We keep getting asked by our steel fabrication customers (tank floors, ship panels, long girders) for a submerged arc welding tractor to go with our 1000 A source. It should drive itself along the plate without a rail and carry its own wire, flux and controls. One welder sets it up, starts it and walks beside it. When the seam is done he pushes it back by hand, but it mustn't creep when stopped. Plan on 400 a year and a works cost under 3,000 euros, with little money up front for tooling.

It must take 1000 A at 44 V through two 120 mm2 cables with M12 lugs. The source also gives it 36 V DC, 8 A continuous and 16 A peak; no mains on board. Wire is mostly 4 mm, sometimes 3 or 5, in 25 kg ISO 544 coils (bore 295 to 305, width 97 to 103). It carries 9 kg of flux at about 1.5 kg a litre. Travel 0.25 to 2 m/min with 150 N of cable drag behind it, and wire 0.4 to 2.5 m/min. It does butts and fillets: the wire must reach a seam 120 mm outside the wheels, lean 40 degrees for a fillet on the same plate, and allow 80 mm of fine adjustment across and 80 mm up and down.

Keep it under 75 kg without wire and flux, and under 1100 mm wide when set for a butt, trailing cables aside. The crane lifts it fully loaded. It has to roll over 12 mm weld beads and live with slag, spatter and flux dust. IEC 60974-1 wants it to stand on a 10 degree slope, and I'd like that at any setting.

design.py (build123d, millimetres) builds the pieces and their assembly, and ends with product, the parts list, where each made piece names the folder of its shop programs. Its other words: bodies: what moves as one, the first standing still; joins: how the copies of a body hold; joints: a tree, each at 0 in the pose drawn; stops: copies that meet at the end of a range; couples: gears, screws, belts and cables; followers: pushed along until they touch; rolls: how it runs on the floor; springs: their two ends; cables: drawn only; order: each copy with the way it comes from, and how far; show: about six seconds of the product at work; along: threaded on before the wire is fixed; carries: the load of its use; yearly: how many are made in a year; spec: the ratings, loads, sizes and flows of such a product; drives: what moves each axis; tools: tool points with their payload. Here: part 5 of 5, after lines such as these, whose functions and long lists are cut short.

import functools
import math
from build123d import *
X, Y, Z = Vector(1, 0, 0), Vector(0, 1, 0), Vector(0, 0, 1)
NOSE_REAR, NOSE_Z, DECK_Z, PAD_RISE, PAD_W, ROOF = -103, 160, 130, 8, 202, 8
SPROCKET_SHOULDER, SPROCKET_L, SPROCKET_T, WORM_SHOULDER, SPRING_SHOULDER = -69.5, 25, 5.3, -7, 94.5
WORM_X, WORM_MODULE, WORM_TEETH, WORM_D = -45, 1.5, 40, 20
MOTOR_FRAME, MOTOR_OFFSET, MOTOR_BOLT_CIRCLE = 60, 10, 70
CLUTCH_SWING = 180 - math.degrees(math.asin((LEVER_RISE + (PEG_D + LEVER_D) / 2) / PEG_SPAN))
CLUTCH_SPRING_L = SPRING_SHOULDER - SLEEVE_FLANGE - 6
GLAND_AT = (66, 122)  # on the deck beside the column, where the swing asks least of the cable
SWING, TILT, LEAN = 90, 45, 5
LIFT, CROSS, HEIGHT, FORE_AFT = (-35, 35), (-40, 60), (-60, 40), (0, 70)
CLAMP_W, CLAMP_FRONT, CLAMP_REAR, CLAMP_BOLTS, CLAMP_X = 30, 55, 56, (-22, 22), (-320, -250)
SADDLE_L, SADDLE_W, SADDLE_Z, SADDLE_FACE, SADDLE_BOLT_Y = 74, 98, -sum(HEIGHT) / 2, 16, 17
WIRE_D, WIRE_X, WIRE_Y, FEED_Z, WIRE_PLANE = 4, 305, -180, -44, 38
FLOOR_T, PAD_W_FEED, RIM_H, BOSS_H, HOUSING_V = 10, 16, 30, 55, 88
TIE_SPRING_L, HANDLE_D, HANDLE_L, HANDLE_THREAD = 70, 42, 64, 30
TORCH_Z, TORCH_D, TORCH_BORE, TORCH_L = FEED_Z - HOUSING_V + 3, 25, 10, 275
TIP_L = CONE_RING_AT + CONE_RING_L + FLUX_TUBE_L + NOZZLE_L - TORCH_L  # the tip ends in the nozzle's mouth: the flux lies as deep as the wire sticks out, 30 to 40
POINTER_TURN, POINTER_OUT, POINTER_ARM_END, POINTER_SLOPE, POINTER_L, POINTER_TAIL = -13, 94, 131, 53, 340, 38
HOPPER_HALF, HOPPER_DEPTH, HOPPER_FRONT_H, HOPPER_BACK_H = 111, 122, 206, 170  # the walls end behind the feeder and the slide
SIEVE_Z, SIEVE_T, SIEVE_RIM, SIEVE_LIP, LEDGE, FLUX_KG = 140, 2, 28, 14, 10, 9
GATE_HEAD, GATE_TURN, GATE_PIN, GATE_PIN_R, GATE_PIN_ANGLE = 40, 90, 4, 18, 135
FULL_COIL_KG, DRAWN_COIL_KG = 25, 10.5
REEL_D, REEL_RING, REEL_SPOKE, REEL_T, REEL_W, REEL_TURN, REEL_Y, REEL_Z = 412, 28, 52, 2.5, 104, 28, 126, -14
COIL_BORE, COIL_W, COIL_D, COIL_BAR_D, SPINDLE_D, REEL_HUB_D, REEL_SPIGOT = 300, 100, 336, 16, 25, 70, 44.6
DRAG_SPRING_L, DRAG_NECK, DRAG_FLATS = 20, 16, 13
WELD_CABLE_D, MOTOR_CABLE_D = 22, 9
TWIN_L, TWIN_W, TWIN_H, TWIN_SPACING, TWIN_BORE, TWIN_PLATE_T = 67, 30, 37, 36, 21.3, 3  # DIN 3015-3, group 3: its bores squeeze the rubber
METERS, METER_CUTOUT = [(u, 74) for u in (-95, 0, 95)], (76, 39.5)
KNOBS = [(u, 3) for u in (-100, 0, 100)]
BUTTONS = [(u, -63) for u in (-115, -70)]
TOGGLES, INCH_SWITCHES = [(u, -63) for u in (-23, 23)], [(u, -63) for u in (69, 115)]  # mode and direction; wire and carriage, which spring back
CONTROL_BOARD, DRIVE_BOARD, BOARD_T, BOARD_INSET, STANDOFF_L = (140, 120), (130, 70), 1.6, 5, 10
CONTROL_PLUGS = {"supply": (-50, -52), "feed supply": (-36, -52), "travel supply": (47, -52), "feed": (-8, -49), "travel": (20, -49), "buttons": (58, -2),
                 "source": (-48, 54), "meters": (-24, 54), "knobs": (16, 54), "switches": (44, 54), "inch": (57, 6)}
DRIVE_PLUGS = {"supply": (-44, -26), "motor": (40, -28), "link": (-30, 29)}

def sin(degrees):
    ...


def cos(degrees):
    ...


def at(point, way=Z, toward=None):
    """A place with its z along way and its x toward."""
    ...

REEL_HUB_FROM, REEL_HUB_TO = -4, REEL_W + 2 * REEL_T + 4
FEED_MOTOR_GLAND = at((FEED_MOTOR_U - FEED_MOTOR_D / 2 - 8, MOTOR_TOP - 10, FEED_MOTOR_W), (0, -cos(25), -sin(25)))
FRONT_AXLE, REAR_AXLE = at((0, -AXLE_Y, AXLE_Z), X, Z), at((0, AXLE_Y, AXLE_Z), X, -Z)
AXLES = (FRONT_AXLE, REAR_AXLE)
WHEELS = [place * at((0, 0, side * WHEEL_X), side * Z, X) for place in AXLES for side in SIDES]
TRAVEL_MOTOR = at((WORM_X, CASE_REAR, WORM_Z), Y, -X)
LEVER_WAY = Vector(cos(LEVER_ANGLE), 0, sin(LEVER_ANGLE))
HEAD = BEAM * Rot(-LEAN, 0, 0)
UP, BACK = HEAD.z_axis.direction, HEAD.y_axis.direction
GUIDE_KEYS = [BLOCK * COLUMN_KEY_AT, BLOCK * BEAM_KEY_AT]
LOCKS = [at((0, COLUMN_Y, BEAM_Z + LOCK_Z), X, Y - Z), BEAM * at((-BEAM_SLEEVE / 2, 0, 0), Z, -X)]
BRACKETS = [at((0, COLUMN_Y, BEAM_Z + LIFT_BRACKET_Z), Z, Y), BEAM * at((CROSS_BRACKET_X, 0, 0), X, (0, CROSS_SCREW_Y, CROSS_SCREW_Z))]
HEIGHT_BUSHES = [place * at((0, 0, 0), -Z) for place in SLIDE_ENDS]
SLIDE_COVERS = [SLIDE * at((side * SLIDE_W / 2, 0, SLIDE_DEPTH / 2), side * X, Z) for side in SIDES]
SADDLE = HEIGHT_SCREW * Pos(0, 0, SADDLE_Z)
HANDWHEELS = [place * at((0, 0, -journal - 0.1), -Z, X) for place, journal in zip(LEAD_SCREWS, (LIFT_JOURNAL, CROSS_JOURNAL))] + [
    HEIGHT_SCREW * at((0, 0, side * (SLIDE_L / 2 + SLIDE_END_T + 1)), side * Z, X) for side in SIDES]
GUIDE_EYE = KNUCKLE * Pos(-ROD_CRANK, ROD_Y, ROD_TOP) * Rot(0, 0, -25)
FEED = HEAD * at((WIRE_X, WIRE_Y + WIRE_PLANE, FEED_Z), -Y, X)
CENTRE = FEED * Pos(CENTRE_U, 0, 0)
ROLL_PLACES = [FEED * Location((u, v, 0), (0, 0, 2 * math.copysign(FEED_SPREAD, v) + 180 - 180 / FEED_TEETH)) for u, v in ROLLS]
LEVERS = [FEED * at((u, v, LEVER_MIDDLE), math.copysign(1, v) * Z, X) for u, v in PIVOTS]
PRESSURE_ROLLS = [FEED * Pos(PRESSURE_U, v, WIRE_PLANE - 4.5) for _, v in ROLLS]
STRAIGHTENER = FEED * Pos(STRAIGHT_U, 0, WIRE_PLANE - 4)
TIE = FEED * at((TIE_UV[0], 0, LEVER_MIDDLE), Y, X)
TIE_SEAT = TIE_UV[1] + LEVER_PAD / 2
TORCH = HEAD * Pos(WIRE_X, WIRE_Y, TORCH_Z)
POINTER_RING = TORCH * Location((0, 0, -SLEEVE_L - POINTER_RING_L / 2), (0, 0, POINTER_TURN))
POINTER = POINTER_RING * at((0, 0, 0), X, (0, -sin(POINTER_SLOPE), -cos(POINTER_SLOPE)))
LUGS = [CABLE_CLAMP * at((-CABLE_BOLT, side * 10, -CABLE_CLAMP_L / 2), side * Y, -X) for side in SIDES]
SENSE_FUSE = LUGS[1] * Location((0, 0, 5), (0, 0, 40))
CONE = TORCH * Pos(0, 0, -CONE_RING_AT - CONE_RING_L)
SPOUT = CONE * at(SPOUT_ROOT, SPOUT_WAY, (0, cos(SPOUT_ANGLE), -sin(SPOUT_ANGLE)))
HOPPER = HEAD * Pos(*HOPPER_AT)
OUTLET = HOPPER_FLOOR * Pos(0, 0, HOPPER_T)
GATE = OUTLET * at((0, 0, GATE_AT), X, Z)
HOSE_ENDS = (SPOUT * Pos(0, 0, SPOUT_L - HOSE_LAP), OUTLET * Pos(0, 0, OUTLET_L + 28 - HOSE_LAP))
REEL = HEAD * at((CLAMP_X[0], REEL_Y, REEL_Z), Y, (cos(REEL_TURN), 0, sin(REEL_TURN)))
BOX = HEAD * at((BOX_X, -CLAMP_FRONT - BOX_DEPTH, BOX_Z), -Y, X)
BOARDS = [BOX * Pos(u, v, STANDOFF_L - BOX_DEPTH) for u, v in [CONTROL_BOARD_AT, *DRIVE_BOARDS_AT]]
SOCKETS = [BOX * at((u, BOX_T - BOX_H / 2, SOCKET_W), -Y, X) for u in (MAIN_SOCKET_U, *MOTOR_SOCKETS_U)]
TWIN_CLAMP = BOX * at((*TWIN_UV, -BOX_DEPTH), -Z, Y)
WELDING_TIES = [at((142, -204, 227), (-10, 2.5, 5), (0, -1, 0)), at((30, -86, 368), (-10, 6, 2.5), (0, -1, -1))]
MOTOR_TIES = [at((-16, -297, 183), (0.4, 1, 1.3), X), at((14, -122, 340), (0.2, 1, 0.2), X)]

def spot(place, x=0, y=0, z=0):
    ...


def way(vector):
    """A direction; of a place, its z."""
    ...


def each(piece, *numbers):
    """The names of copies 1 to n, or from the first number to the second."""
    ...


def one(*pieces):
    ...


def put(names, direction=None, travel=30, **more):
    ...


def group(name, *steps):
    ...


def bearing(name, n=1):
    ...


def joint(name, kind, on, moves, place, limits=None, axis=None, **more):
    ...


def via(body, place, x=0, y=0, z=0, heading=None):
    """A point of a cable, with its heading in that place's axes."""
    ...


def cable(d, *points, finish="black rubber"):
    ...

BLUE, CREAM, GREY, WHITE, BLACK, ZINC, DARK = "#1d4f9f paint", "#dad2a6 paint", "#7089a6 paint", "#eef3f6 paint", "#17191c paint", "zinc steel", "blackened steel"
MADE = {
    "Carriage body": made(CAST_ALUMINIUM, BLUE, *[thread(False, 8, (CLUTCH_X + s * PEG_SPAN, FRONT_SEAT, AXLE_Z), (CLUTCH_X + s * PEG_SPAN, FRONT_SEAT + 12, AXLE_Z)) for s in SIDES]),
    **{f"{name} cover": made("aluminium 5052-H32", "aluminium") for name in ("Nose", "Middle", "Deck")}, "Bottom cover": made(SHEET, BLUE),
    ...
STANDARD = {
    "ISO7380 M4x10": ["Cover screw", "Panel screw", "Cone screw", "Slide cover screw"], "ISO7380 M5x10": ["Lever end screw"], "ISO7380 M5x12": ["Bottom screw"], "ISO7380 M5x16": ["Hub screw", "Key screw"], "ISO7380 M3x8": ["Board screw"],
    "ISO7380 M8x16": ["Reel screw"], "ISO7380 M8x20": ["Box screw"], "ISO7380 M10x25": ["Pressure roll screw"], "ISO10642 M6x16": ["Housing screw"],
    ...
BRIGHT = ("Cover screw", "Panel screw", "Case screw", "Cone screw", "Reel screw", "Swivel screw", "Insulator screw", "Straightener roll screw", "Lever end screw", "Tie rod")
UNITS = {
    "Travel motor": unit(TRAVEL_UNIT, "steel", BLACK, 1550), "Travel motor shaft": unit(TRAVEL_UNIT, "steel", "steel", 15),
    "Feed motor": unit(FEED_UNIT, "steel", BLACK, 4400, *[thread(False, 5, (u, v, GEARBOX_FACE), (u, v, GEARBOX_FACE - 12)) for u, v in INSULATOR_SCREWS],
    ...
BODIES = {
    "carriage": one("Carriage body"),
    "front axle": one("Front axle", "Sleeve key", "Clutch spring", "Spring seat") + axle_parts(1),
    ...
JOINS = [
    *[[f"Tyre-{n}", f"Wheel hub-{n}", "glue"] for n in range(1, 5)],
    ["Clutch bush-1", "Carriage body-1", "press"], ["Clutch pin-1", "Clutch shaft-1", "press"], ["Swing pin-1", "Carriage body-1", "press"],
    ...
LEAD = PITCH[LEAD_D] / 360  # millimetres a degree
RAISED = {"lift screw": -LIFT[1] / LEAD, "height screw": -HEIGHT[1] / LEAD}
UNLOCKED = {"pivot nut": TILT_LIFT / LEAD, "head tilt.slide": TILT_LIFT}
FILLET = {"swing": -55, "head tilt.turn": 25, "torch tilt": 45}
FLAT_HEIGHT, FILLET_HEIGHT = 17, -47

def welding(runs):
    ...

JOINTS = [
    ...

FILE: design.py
    joint("fore and aft", "slide", "saddle", "feeder", SADDLE * Pos(SADDLE_FACE, 0, 0), FORE_AFT, -BACK, holds_by=["Arm washer-1", "Feeder arm-1"]),
    joint("wire feed", "hinge", "feeder", "centre gear", CENTRE),
    *[joint(f"{level} roll", "hinge", "feeder", f"{level} roll", place) for level, place in zip(("upper", "lower"), ROLL_PLACES)],
    *[joint(f"{level} lever", "hinge", "feeder", f"{level} lever", place, (0, 2)) for level, place in zip(("upper", "lower"), LEVERS)],  # out for wire of 5 mm; for 3 mm they close by as much
    *[joint(f"{level} pressure roll", "hinge", f"{level} lever", f"{level} pressure roll", place) for level, place in zip(("upper", "lower"), PRESSURE_ROLLS)],
    joint("tie washer", "slide", "upper lever", "tie washer", TIE * at((0, 0, -TIE_SEAT), -Z), (0, 4)),
    joint("straightener roll", "hinge", "feeder", "straightener roll", STRAIGHTENER),
    joint("pointer", "turn-slide", "feeder", "pointer", POINTER * Pos(0, 0, POINTER_OUT), None, -POINTER.x_axis.direction, range={"slide": [0, POINTER_L - POINTER_TAIL + 10], "turn": [-180, 180]}, comes_out=True, holds_by=["Pointer screw-1", "Pointer rod-1"]),
    joint("flux gate", "hinge", "feeder", "gate", GATE, (0, GATE_TURN), holds_by=["Gate washer-1", "Hopper outlet-1"]),
]
STOPS = [{"joint": name, "at": end, "between": pair} for name, ends, pairs in (
    ("clutch", (0, CLUTCH_SWING), (["Clutch lever-1", "Stop peg-2"], ["Clutch lever-1", "Stop peg-1"])),
    ("swing", (-SWING, 0), [["Column plug-1", "Swing pin-1"]] * 2),
    ("lift", LIFT, [["Guide key-1", "Column tube-1"]] * 2),
    ("cross", CROSS, [["Guide key-2", "Beam tube-1"]] * 2),
    ("head tilt.turn", (-TILT, TILT), [["Knuckle-1", "Tilt pin-1"]] * 2),
    ("torch tilt", (LEAN - TILT, LEAN + TILT), [["Knuckle-1", "Tilt pin-2"]] * 2),
    ("height", HEIGHT, (["Saddle-1", "Slide end-1"], ["Saddle-1", "Slide end-2"])),
    ("flux gate", (0, GATE_TURN), [["Flux gate-1", "Gate pin-1"]] * 2),
    ("fore and aft", FORE_AFT, [["Feeder arm-1", "Arm bolt-1"]] * 2)) for end, pair in zip(ends, pairs)]

FLOOR = Location()
CONTROL, TRAVEL_DRIVE, FEED_DRIVE = BOARDS
CORES = ((-1, "black plastic"), (0, "white plastic"), (1, "red plastic"))  # to the lugs of a meter, knob, toggle or button


def lead(d, start, end, finish="grey plastic"):
    """A wire in the control box between two terminals, each given by a place whose z points the way that it leaves."""
    return cable(d, via("beam", start, heading=Z), via("beam", end, heading=-Z), finish=finish)


def plug_on(board, where):
    return board * Pos(*where, BOARD_T + 9)


def behind(where, depth):
    return BOX * at((*where, -depth), -Z)


def tied(body, tie, d, side):
    return via(body, tie, side * d / 2, heading=Z)


def welding_cable(n):
    """Its bight behind the box gives the head all its tilts and slides."""
    lug, side, y, z = LUGS[n], 1 - 2 * n, 30 * n, 35 * n
    return cable(WELD_CABLE_D, via("feeder", lug, 35, 0, 10, X), via("feeder", lug, 62, 0, 10, X), tied("feeder", WELDING_TIES[0], WELD_CABLE_D, side), tied("beam", WELDING_TIES[1], WELD_CABLE_D, side),
                 via("beam", FLOOR, -90, y - 35, 317 + z / 2), via("beam", FLOOR, -205, 78, 218 + z, -X), via("beam", FLOOR, -300, -8, 247 + z),
                 *[["beam", spot(TWIN_CLAMP, -side * TWIN_SPACING / 2, end * TWIN_W / 2, TWIN_H / 2), way(-X)] for end in (-1, 1)],
                 via("beam", FLOOR, -480, y / 2 - 58, 303 + z), via("carriage", FLOOR, -600, y - 39, 200 + z), via("carriage", FLOOR, -626 - y, 60, 50), via("carriage", FLOOR, -626 - y, 220, 11, Y))


def motor_loop(n):
    """The two motor cables hang in one loop before the carriage, above the clutch lever's sweep."""
    side = 2 * n - 1
    sag = [(-180, -235, 152), (-135, -292, 112), (-68, -335, 126)] if n == 0 else [(-135, -240, 160), (-105, -295, 124), (-52, -330, 136)]
    return [via("beam", SOCKETS[1 + n], z=40, heading=Z), via("beam", SOCKETS[1 + n], z=66, heading=Z), *[via("beam", FLOOR, *point) for point in sag], *[tied("beam", tie * Pos(0, 0, z), MOTOR_CABLE_D, side) for tie in MOTOR_TIES for z in (-6, 0, 6)]]


def swing_bight():
    """The travel cable lies in an S behind the box, 450 from its tie to the gland: swung, lifted and slid furthest, it takes 390.."""
    return [via("beam", FLOOR, *point) for point in ((0, -60, 335), (-20, -30, 275))] + [via("carriage", FLOOR, *point) for point in ((15, -10, 240), (100, 40, 235), (115, 80, 235), (100, 115, 215))]


CABLES = [
    cable(16, via("beam", SOCKETS[0], z=40, heading=Z), via("beam", SOCKETS[0], z=70, heading=Z), via("beam", FLOOR, -292, -150, 150), via("carriage", FLOOR, -356, -90, 100),
          via("carriage", FLOOR, -413, -30, 118), via("carriage", FLOOR, -440, 50, 140), via("carriage", FLOOR, -450, 170, 70), via("carriage", FLOOR, -450, 300, 8, Y)),
    cable(MOTOR_CABLE_D, *motor_loop(0), *swing_bight(), via("carriage", FLOOR, *GLAND_AT, DECK_Z + 32, -Z),
          via("carriage", FLOOR, *GLAND_AT, DECK_Z - 8, -Z), via("carriage", FLOOR, 42, 92, 78), via("carriage", FLOOR, -22, 48, 80), via("carriage", TRAVEL_MOTOR, 0, -MOTOR_OFFSET, 139, -Z)),
    cable(MOTOR_CABLE_D, *motor_loop(1), via("beam", FLOOR, 62, -66, 338), via("feeder", HEAD, 140, -66, -108), via("feeder", HEAD, 215, -64, -110),
          via("feeder", HEAD, 250, -30, -70), via("feeder", HEAD, 238, -28, 25), via("feeder", HEAD, 194, -58, 72), via("feeder", FEED * FEED_MOTOR_GLAND, z=14, heading=-Z)),
    welding_cable(0), welding_cable(1),
    cable(3, via("feeder", SENSE_FUSE, 60, 0, 5.2, X), via("feeder", FLOOR, 196, -150, 278), via("feeder", FLOOR, 215, -85, 325), via("feeder", HEAD, 258, -30, -70), via("feeder", HEAD, 245, -30, 28), via("feeder", HEAD, 195, -60, 82),
          via("feeder", FEED * FEED_MOTOR_GLAND, z=14, heading=-Z)),
    cable(WIRE_D, via("feeder", FEED, 0, HOUSING_V + 10, WIRE_PLANE, Y), via("feeder", FLOOR, 272, -172, 612), via("feeder", FLOOR, 200, -160, 738), via("beam", FLOOR, 90, -148, 815),
          via("beam", GUIDE_EYE, 0, 0, 14, -X), via("beam", FLOOR, -180, 5, 808), via("beam", FLOOR, -345, 155, 672),
          via("beam", HEAD, CLAMP_X[0] - (COIL_D / 2 + 2) * cos(40), REEL_Y + REEL_W / 2, REEL_Z + (COIL_D / 2 + 2) * sin(40), Vector(-sin(40), 0, -cos(40))), finish="copper"),
    *[lead(d, SOCKETS[0] * at((x, 0, -12), -Z), plug_on(CONTROL, CONTROL_PLUGS[name])) for d, x, name in ((6, -5, "supply"), (4, 5, "source"))],
    *[lead(5, plug_on(CONTROL, CONTROL_PLUGS[f"{name} supply"]), plug_on(board, DRIVE_PLUGS["supply"]), "red plastic") for name, board in (("travel", TRAVEL_DRIVE), ("feed", FEED_DRIVE))],
    *[lead(4, plug_on(CONTROL, CONTROL_PLUGS[name]), plug_on(board, DRIVE_PLUGS["link"])) for name, board in (("travel", TRAVEL_DRIVE), ("feed", FEED_DRIVE))],
    *[lead(5, plug_on(board, DRIVE_PLUGS["motor"]), socket * at((0, 0, -12), -Z), "red plastic") for board, socket in zip(BOARDS[1:], SOCKETS[1:])],
    lead(3, SOCKETS[2] * at((5, 0, -12), -Z), plug_on(CONTROL, CONTROL_PLUGS["source"])),
    *[lead(1.5, plug_on(CONTROL, CONTROL_PLUGS["meters"]), behind((u + 2.5 * k, v), 22), colour) for u, v in METERS for k, colour in CORES],
    *[lead(1.5, plug_on(CONTROL, CONTROL_PLUGS["knobs"]), behind((u + 7.5 * k, v - 18), 4), colour) for u, v in KNOBS for k, colour in CORES],
    *[lead(1.5, plug_on(CONTROL, CONTROL_PLUGS["switches"]), behind((u + 5, v + 9.5 * k), 28), colour) for u, v in TOGGLES + INCH_SWITCHES for k, colour in CORES],
    *[lead(1.5, plug_on(CONTROL, CONTROL_PLUGS["inch"]) * Pos(pins + 2.5 * k, 0, 0), behind((u - 5, v + 9.5 * k), 28), colour) for (u, v), pins in zip(INCH_SWITCHES, (-3.75, 3.75)) for k, colour in CORES],
    *[lead(1.5, plug_on(CONTROL, CONTROL_PLUGS["buttons"]) * Pos(pins + 1.25 * k, 0, 0), behind((u - 10, v + 14 * k), 48), colour) for (u, v), pins in zip(BUTTONS, (2.5, -2.5)) for k, colour in CORES[::2]],
]


def wheel_steps(n):
    place = WHEELS[n - 1]
    return [put(f"Bearing housing-{n}", place, 60), put(each("Housing screw", 3 * n - 2, 3 * n), place), put(f"Axle shim-{n}", place, 50), put(bearing("Axle bearing", n), place, 50), put(f"Wheel key-{n}", place.x_axis.direction, 10),
            group(f"wheel {n}", put(f"Wheel hub-{n}"), put(f"Tyre-{n}", place, 45)), put(f"@wheel {n}", place, 40), put(f"Wheel washer-{n}", place), put(f"Wheel lock washer-{n}", place), put(f"Wheel bolt-{n}", place)]


def sprocket_steps(n):
    return [put(f"Sprocket key-{n}", AXLES[n - 1].x_axis.direction, 10), put(f"Sprocket-{n}", -X, 85), put(f"Axle spacer-{n}", -X, 60)]


def handwheel_steps(n):
    return [put(f"Handwheel-{n}", HANDWHEELS[n - 1], 35), put(f"Handwheel screw-{n}", HANDWHEELS[n - 1].x_axis.direction, 10)]


def slide_steps(n):
    """The guide key and the lock of the lift or of the cross slide."""
    key, lock = GUIDE_KEYS[n - 1], LOCKS[n - 1]
    return [put(f"Guide key-{n}", key, 22), put(each("Key screw", 2 * n - 1, 2 * n), key, 20), put(f"Lock pad-{n}", lock, 20), put(f"Clamping lever-{n}", lock, 20)]


def roll_steps(n):
    return [group(f"roll {n}", put(f"Roll gear-{n}"), put(f"Roll key-{n}", ROLL_PLACES[n - 1].x_axis.direction, 10), put(f"Feed roll-{n}", FEED, 45)),
            put(f"@roll {n}", FEED, 70), put(f"Roll washer-{n}", FEED, 10), put(f"Roll screw-{n}", FEED, 20),
            group(f"lever {n}", put(f"Pressure lever-{n}"), put(f"Roller spacer-{n}", BACK, 10), put(bearing("Pressure roll", n), BACK, 15), put(f"Pressure roll screw-{n}", BACK))]


ORDER = [
    put("Carriage body-1"), put("Swing pin-1", Z), put("Thrust washer-1", Z),
    group("column", put("Column tube-1"), put("Column plug-1", -Z), put("Column cap-1", Z)), put("@column", Z),
    put("Column foot-1", Z, 440), put(each("Foot bolt", 4), Z, 45), put(each("Foot nut", 4), -Z, 110),
    group("worm drive", put("Worm case-1"), put(each("Case pin", 2), Z, 15), put("Case shim-1", Z, 15),
          group("worm", put("Worm-1"), put(bearing("Worm front bearing"), -Y, 12), put(bearing("Worm rear bearing"), Y, 12)), put("@worm", Y, 85),
          put(one("Travel motor", "Travel motor shaft"), Y), put("Worm set screw-1", -Z, 45), put(each("Motor screw", 4), Y, 95)),
    put("@worm drive", -Z, 135), put(each("Case screw", 4), Z),
    group("worm wheel", put("Clutch hub-1"), put("Hub bush-1", -X, 25), put("Hub bush-2", X), put("Hub key-1", Z, 10), put("Worm wheel-1", -X, 40)),
    group("front axle", put("Front axle-1"), put("Sleeve key-1", Z, 10), put("Clutch sleeve-1", X, 185), put("@worm wheel", -X, 150), *sprocket_steps(1), put("Clutch spring-1", X, 135), put("Spring seat-1", X, 60)),
    group("rear axle", put("Rear axle-1"), *sprocket_steps(2)), put("@front axle", -Z, 80), put("@rear axle", -Z, 80),
    put("Chain guide-1", -Z, 65), put(each("Guide bolt", 2), -X), put("Chain-1", in_place="opened"),
    *[step for n in range(1, 5) for step in wheel_steps(n)],
    put("Worm pan-1", -Z, 45), put(each("Pan screw", 4), -Z, 20),
    put("Clutch bush-1", -Y, 35), group("clutch shaft", put("Clutch shaft-1"), put("Clutch pin-1", Y, 15)), put("@clutch shaft", -Y, 75), put("Bush screw-1", -Z, 15), put("Bush nut-1", -Z, 10),
    put("Clutch lever-1", LEVER_WAY, 35), put("Lever screw-1", -Y, 12), put(each("Stop peg", 2), -Y, 15),
    put("Bottom cover-1", -Z), put(each("Bottom screw", 4), -Z, 15), put("Nose cover-1", Z),
    put("Middle cover-1", path=[[0, 0, 45], [0, -80, 0]]), put("Deck cover-1", Y, 80), put(each("Cover screw", 12), Z, 15), put("Cable gland-1", Z, 12),
    put("Lock cotter-1", Y, 40), put("Cotter nut-1", -Y, 40), put("Swing lever-1", Y, 55),
    group("lift screw", put("Screw bracket-1"), put("Screw bush-1", -Z, 15), put(one("Thrust bearing seat", "Thrust bearing washer"), Z, 12), put("Lead screw-1", Z, 65), *handwheel_steps(1)),
    put("@lift screw", Z, 260), put("Bracket screw-1", -Y),
    group("cross block", put("Cross block-1"), *[put(f"Tube bush-{n}", side, 25) for n, side in enumerate((-Z, Z, -X, X), 1)], put("Lead nut-1", -Z, 35),
          put("Screw bush-2", -X, 15), put("Screw bush-3", X, 15), put("Cross screw-1", -X, 110), *handwheel_steps(2)),
    put("@cross block", Z, 200), *slide_steps(1),
    group("beam", put("Beam tube-1"), put("Beam tongue-1", X, 20), put("Pivot bolt-1", Y, 95), put("Tilt pin-1", -Y, 15)), put("@beam", X, 420), *slide_steps(2),
    group("cross nut", put("Nut bracket-1"), put("Lead nut-2", X, 35)), put("@cross nut", -X, 200), put("Bracket screw-2", -BRACKETS[1].x_axis.direction), put("Lifting eye-1", Z, 25),
    put("Beam clamp-2", -X, 145), put("Beam clamp-1", -X, 45), put(each("Clamp screw", 2), BACK), put("Tube plug-1", -X, 20),
    group("knuckle", put("Knuckle-1"), put("Swivel ring-1", -X, 110)), put("@knuckle", -Y, 110), put("Pivot washer-1", -Y, 55), put("Pivot nut-1", -Y, 50),
    *[group(f"slide end {n}", put(f"Slide end-{n}"), put(f"Screw bush-{n + 3}", HEIGHT_BUSHES[n - 1], 15)) for n in (1, 2)],
    group("slide", put("Slide base-1"), put("Tilt pin-2", -X, 15), put("@slide end 1", -UP), put(each("End screw", 2), -UP), put(each("Slide rod", 2), UP, 200),
          group("saddle", put("Saddle-1"), put("Lead nut-3", -UP, 45), put(each("Slide bush", 2), -UP, 25), put(each("Slide bush", 3, 4), UP, 25), put("Height screw-1", -UP, 215), put("Screw shim-1", UP, 50)),
          put("@saddle", UP, 230), put("@slide end 2", UP, 45), put(each("End screw", 3, 4), UP), *handwheel_steps(3), *handwheel_steps(4),
          *[step for n, place in enumerate(SLIDE_COVERS, 1) for step in (put(f"Slide cover-{n}", place, 10), put(each("Slide cover screw", 2 * n - 1, 2 * n), place, 15))]),
    put("@slide", X), put(each("Swivel screw", 4), -X),
    group("head", put(one("Feed motor", "Feed motor shaft") + each("Feed motor screw", 4)), put("Feeder arm-1", BACK), put(each("Gearbox screw", 4), BACK),
          put("Centre key-1", X, 10), put("Pilot ring-1", FEED, 75), put("Insulator-1", FEED, 70), put(each("Insulator screw", 5), FEED),
          group("housing", put("Feeder housing-1"), put(each("Roll axle", 2), BACK, 70), put(each("Lever pivot", 2), FEED, 25)), put("@housing", FEED, 55), put(each("Feeder screw", 4), FEED, 70), put("Wire inlet-1", UP),
          group("centre gear", put("Centre hub-1"), put("Centre gear-1", BACK, 45)), put("@centre gear", FEED, 75),
          put("Centre washer-1", FEED), put("Centre lock washer-1", FEED), put("Centre screw-1", FEED, 35), put("Hub cap-1", FEED, 10),
          group("straightener", put("Straightener slide-1"), put("Roller spacer-3", FEED, 10), put(bearing("Straightener roll"), FEED, 12), put("Straightener roll screw-1", FEED)),
          put("@straightener", FEED, 45), put("Straightener clamp screw-1", FEED, 55), put("Straightener thumb screw-1", X),
          *roll_steps(1), *roll_steps(2), put("@lever 1", FEED, 50), put("@lever 2", FEED, 50), put(each("Lever washer", 2), FEED, 10), put(each("Lever end screw", 2), FEED, 15), put(each("Ring nut", 2), FEED, 35),
          group("tie", put("Tie rod-1"), put("Tie nut-1", UP, 15), put("Tie washer-1", -UP, 195), put("Tie nut-2", -UP, 185), put("Tie washer-2", -UP, 100), put("Tension spring-1", -UP, 100), put("Tension handle-1", -UP, 65)), put("@tie", X, 40),
          put("Torch bar-1", -UP, 30), put("Torch sleeve-1", -UP, 280), put("Pointer ring-1", -UP, 200), put("Sleeve washer-1", -UP, 180),
          put("Pointer arm-1", POINTER, 20), put(each("Pointer set screw", 2), POINTER_RING.y_axis.direction, 10), put("Pointer rod-1", POINTER.x_axis.direction, 55), put("Pointer screw-1", POINTER, 50),
          put("Cable clamp-1", -UP, 180), put(each("Pinch screw", 2), X, 35), put("Cable lug-1", LUGS[0], 10), put("Cable lug-2", LUGS[1], 10), put("Lug bolt-1", LUGS[0], 55),
          put("Sense fuse-1", LUGS[1], 25), put("Lug lock washer-1", LUGS[1], 25), put("Lug nut-1", LUGS[1], 25),
          put("Contact tip-1", -UP, 22), put("Cone ring-1", -UP, 175), put("Cone set screw-1", CONE.x_axis.direction, 18),
          group("flux cone", put("Flux tube-1"), put("Flux spout-1", SPOUT, 60), put("Flux nozzle-1", -UP, 12)), put("@flux cone", -UP, 160),
          put("Cone screw-1", -CONE.x_axis.direction, 15), put("Cone screw-2", CONE.x_axis.direction, 15),
          group("post", put("Hopper post-1"), put("Post nut-1", -UP)), put("@post", UP, 25)),
    put("@head", X), put("Arm washer-1", X, 10), put("Arm bolt-1", X),
    group("hopper", put("Hopper front-1"), put("Hopper left-1", -X), put("Hopper right-1", X), put(each("Sieve ledge", 2), UP, 80), put("Hopper back-1", BACK), put("Hopper floor-1", OUTLET), put("Hopper outlet-1", OUTLET),
          put("Hopper pad-1", -BACK), put("Hopper arm-1", -BACK), put("Gate pin-1", X, 12), put("Flux gate-1", X, 60), put("Gate washer-1", -X, 25), put("Gate wave washer-1", -X, 25), put("Gate nut-1", -X, 25)),
    put("@hopper", BACK, 60), put("Wing screw-1", UP, 20), put("Flux sieve-1", UP, 80),
    group("lid", put("Flux lid-1"), put("Lid nut-1", BACK, 10)), put("@lid", UP, 60), put("Lid screw-1", -BACK, 20),
    put("Hose clip-1", HOSE_ENDS[0], 20), put("Hose clip-2", HOSE_ENDS[1], 20), put("Flux hose-1", in_place="threaded"),  # the hose is bent and pushed onto its spouts
    put("Holder nut-1", -Y), put("Rod holder-1", -Y, 25), group("wire guide", put("Guide rod-1"), put("Guide eye-1", Z), put("Eye screw-1", GUIDE_EYE.x_axis.direction, 12)), put("@wire guide", Z, 35), put("Rod screw-1", -Y, 12),
    put("Reel spindle-1", BACK, 25),
    group("reel", put("Reel flange-1"), put("Reel hub-1", BACK, 10), put(each("Coil bar", 4), BACK, 10), put(each("Reel screw", 4) + each("Hub screw", 4), -BACK, 20), put("Wire coil-1", BACK, 110),
          put("Reel flange-2", BACK, 10), put(each("Reel wing screw", 4), BACK, 20)),
    put("@reel", BACK, 175), put("Drag washer-1", BACK, 50), put("Drag spring-1", BACK, 45), put("Drag nut washer-1", BACK, 25), put("Drag nut-1", BACK, 25),

    group("box", put("Box wrap-1"), put(each("Clinch nut", 4), BACK, 10), put(each("Standoff", 12), BACK, 15), put("Box plate-1", -X, 190), put("Box side-1", -X), put("Box side-2", X),
          put("Twin clamp half-1", BACK, 10), put("Twin clamp half-2", BACK, 10), put("Twin clamp plate-1", BACK, 10), put("Twin clamp bolt-1", BACK, 60), put("Twin clamp nut-1", BOX, 15),
          put(["Control board-1", *each("Drive board", 2)], BOX, 170), put(each("Board screw", 12), BOX, 15),
          put(["Control socket-1", *each("Motor socket", 2)], path=[list(UP * 45), list(BACK * -70)]), put(["Control socket nut-1", *each("Motor socket nut", 2)], -UP, 15)),
    put("@box", BOX), put(each("Box screw", 4), BOX, 195),
    group("panel", put("Front panel-1"), put(each("Meter", 3) + each("Meter digits", 3), BOX), put(each("Potentiometer", 3), BACK), put(each("Potentiometer nut", 3), BOX), put(each("Knob", 3) + each("Knob cap", 3), BOX),
          put(one("Button barrel", "Stop barrel", "Start button", "Stop button"), BOX), put(one("Button nut", "Stop nut"), BACK), put(one("Contact block", "Stop contact block"), BACK),
          put(each("Toggle switch", 2) + each("Inch switch", 2), BACK, 35), put(each("Toggle nut", 2) + each("Inch switch nut", 2), BOX)),
    put("@panel", BOX, 60), put(each("Panel screw", 4), BOX, 15), put(["Control plug-1", *each("Motor plug", 2)], -UP, 15),
    put(each("Welding cable tie", 2) + each("Motor cable tie", 2), in_place="tied"), put("Welding wire-1", in_place="threaded"),
]

product = {
    "name": "Submerged arc welding tractor",
    "yearly": 400,
    "pieces": {**{name: {"folder": name.lower().replace(" ", "_"), **piece} for name, piece in MADE.items()},
               **{name: {"bought": size, **({"finish": ZINC} if name in BRIGHT else {})} for size, uses in STANDARD.items() for name in uses}, **UNITS},
    "bodies": BODIES,
    "joins": JOINS,
    "joints": JOINTS,
    "stops": STOPS,
    "couples": [
        {"follows": "front axle", "drive": "travel", "ratio": 1, "between": ["Clutch sleeve-1", "Clutch hub-1"]},
        {"follows": "worm", "drive": "travel", "ratio": WORM_TEETH, "between": ["Worm-1", "Worm wheel-1"]},
        {"follows": "rear axle", "drive": "front axle", "between": ["Sprocket-2", "Sprocket-1"], "belt": "Chain-1"},
        {"follows": "lift", "drive": "lift screw", "ratio": -LEAD, "between": ["Lead nut-1", "Lead screw-1"]},
        {"follows": "cross", "drive": "cross screw", "ratio": LEAD, "between": ["Lead nut-2", "Cross screw-1"]},
        {"follows": "height", "drive": "height screw", "ratio": -LEAD, "between": ["Lead nut-3", "Height screw-1"]},
        {"follows": "upper roll", "drive": "wire feed", "ratio": -1, "between": ["Roll gear-1", "Centre gear-1"]},
        {"follows": "lower roll", "drive": "wire feed", "ratio": -1, "between": ["Roll gear-2", "Centre gear-1"]},
    ],
    "followers": [
        {"joint": "sleeve", "between": ["Clutch sleeve-1", "Clutch pin-1"], "toward": -1},
        {"joint": "tie washer", "between": ["Tie washer-2", "Pressure lever-2"], "toward": -1},
    ],
    "springs": [
        {"copy": "Clutch spring-1", "from": ["clutch sleeve", spot(FRONT_AXLE, z=SPRING_SHOULDER - CLUTCH_SPRING_L)], "to": ["front axle", spot(FRONT_AXLE, z=SPRING_SHOULDER)]},
        {"copy": "Tension spring-1", "from": ["tie washer", spot(TIE, z=-TIE_SEAT - 1.6)], "to": ["upper lever", spot(TIE, z=-TIE_SEAT - 1.6 - TIE_SPRING_L)]},
        {"copy": "Drag spring-1", "from": ["beam", spot(REEL, z=REEL_HUB_TO + 4)], "to": ["beam", spot(REEL, z=REEL_HUB_TO + 4 + DRAG_SPRING_L)]},
    ],
    # With any load of wire and flux it stands on a slope of 15 degrees as drawn, of 17 set for a fillet, and of 10 with the beam across and every slide at either end.
    "rolls": {"along": [0, -1, 0], "wheels": [["front axle", "Tyre-1"], ["front axle", "Tyre-2"], ["rear axle", "Tyre-3"], ["rear axle", "Tyre-4"]], "driven_by": "front axle"},
    "drives": [
        {"joint": "travel", "by": ["Travel motor-1", "Travel motor shaft-1"], "rated": 17, "peak": 40, "speed": 36},
        {"joint": "wire feed", "by": ["Feed motor-1", "Feed motor shaft-1"], "rated": 13.6, "peak": 27, "speed": 130},
    ],
    "tools": [
        {"on": "Contact tip-1", "at": spot(TORCH, z=-TORCH_L - TIP_L), "payload_kg": 0},  # it carries only the wire
        {"on": "Hopper front-1", "at": spot(HOPPER, y=HOPPER_DEPTH / 2, z=55), "payload_kg": FLUX_KG},
        {"on": "Reel hub-1", "at": spot(REEL, z=REEL_T + REEL_W / 2), "payload_kg": FULL_COIL_KG - DRAWN_COIL_KG},
    ],
    "carries": [{"on": one("Hopper floor"), "newtons": 10 * FLUX_KG}, {"on": one("Reel hub"), "newtons": 10 * (FULL_COIL_KG - DRAWN_COIL_KG)}],
    # Rails. 36 V DC, 8 A rated and 16 A peak: from the power source by the control cable, two pins a pole, to the control board's three fuses.
    # Feed rail, 36 V, held to 5 A, and to 10 A at peak: 15 A fuse, 16 A stop relay, drive board 2, motor socket 2, its cable, the feed motor.
    # Travel rail, 36 V, held to 2 A, and to 3.1 A at peak, for the worm's 40 N m: 5 A fuse, 8 A stop relay, drive board 1, motor socket 1, its cable through the gland, the travel motor.
    # Controls, 1 A fuse: the coils of the run relay and the stop relays, and a converter for 5 V, 0.5 A, for the controller and the meters. Each drive board makes its own 12 V.
    # Welding current, 1000 A at 44 V: from the power source by two cables of 120 mm2 to the torch clamp, and back by the source's work lead.
    # Start latches the run relay, which pulls in the stop relays and, unless the toggle stands at manual, strikes the arc. Stop latches, and its break contact keeps all three dropped, inch switches or not, until it is turned free:
    # both motors are shorted and brake, the wire burns back, and within 1 s the call for the source's contactor ends. Both worms lock themselves; speed is held by back-EMF.
    # An inch switch pulls in the stop relays while it is held: wire and carriage move without Start, and without the run relay the source cannot be called.
    # The arc voltage comes from the sense fuse on the torch's lug by the feed cable's third core, and is measured against a core from the work lead.
    # Meters, knobs, toggles, inch switches, start and stop button: each by its own leads to the control board. No mains comes aboard, so nothing is earthed:
    # the feeder and the reel are at the wire's voltage, and the insulator, the pilot ring, the centre hub, the reel's hub and the guide eye keep it from the frame.
    "cables": CABLES,
    "order": ORDER,
    "show": [
        {"move": {"height screw": -FLAT_HEIGHT / LEAD}, "seconds": 0.3},
        {"move": welding(1), "seconds": 1.8, "steady": True},
        {"move": {**RAISED, "cross screw": CROSS[1] / LEAD, "fore and aft": FORE_AFT[1], "pointer.slide": 150, "pivot nut": UNLOCKED["pivot nut"]}, "seconds": 1},
        {"move": UNLOCKED, "seconds": 0.2},
        {"move": FILLET, "seconds": 1.2},
        {"move": {"head tilt.slide": 0}, "seconds": 0.2},
        {"move": {"pivot nut": 0, "lift screw": -LIFT[0] / LEAD, "height screw": -FILLET_HEIGHT / LEAD}, "seconds": 0.8},
        {"move": welding(2), "seconds": 1.8, "steady": True},
    ],
    "spec": {
        "grams": 58000 + 1000 * DRAWN_COIL_KG,
        "volts": 36, "watts": 300,
        "loads": [{"on": "Lifting eye-1", "newtons": 1069, "way": [0, 0, 1]}],  # hoisted with a full coil and a full hopper
    },
}
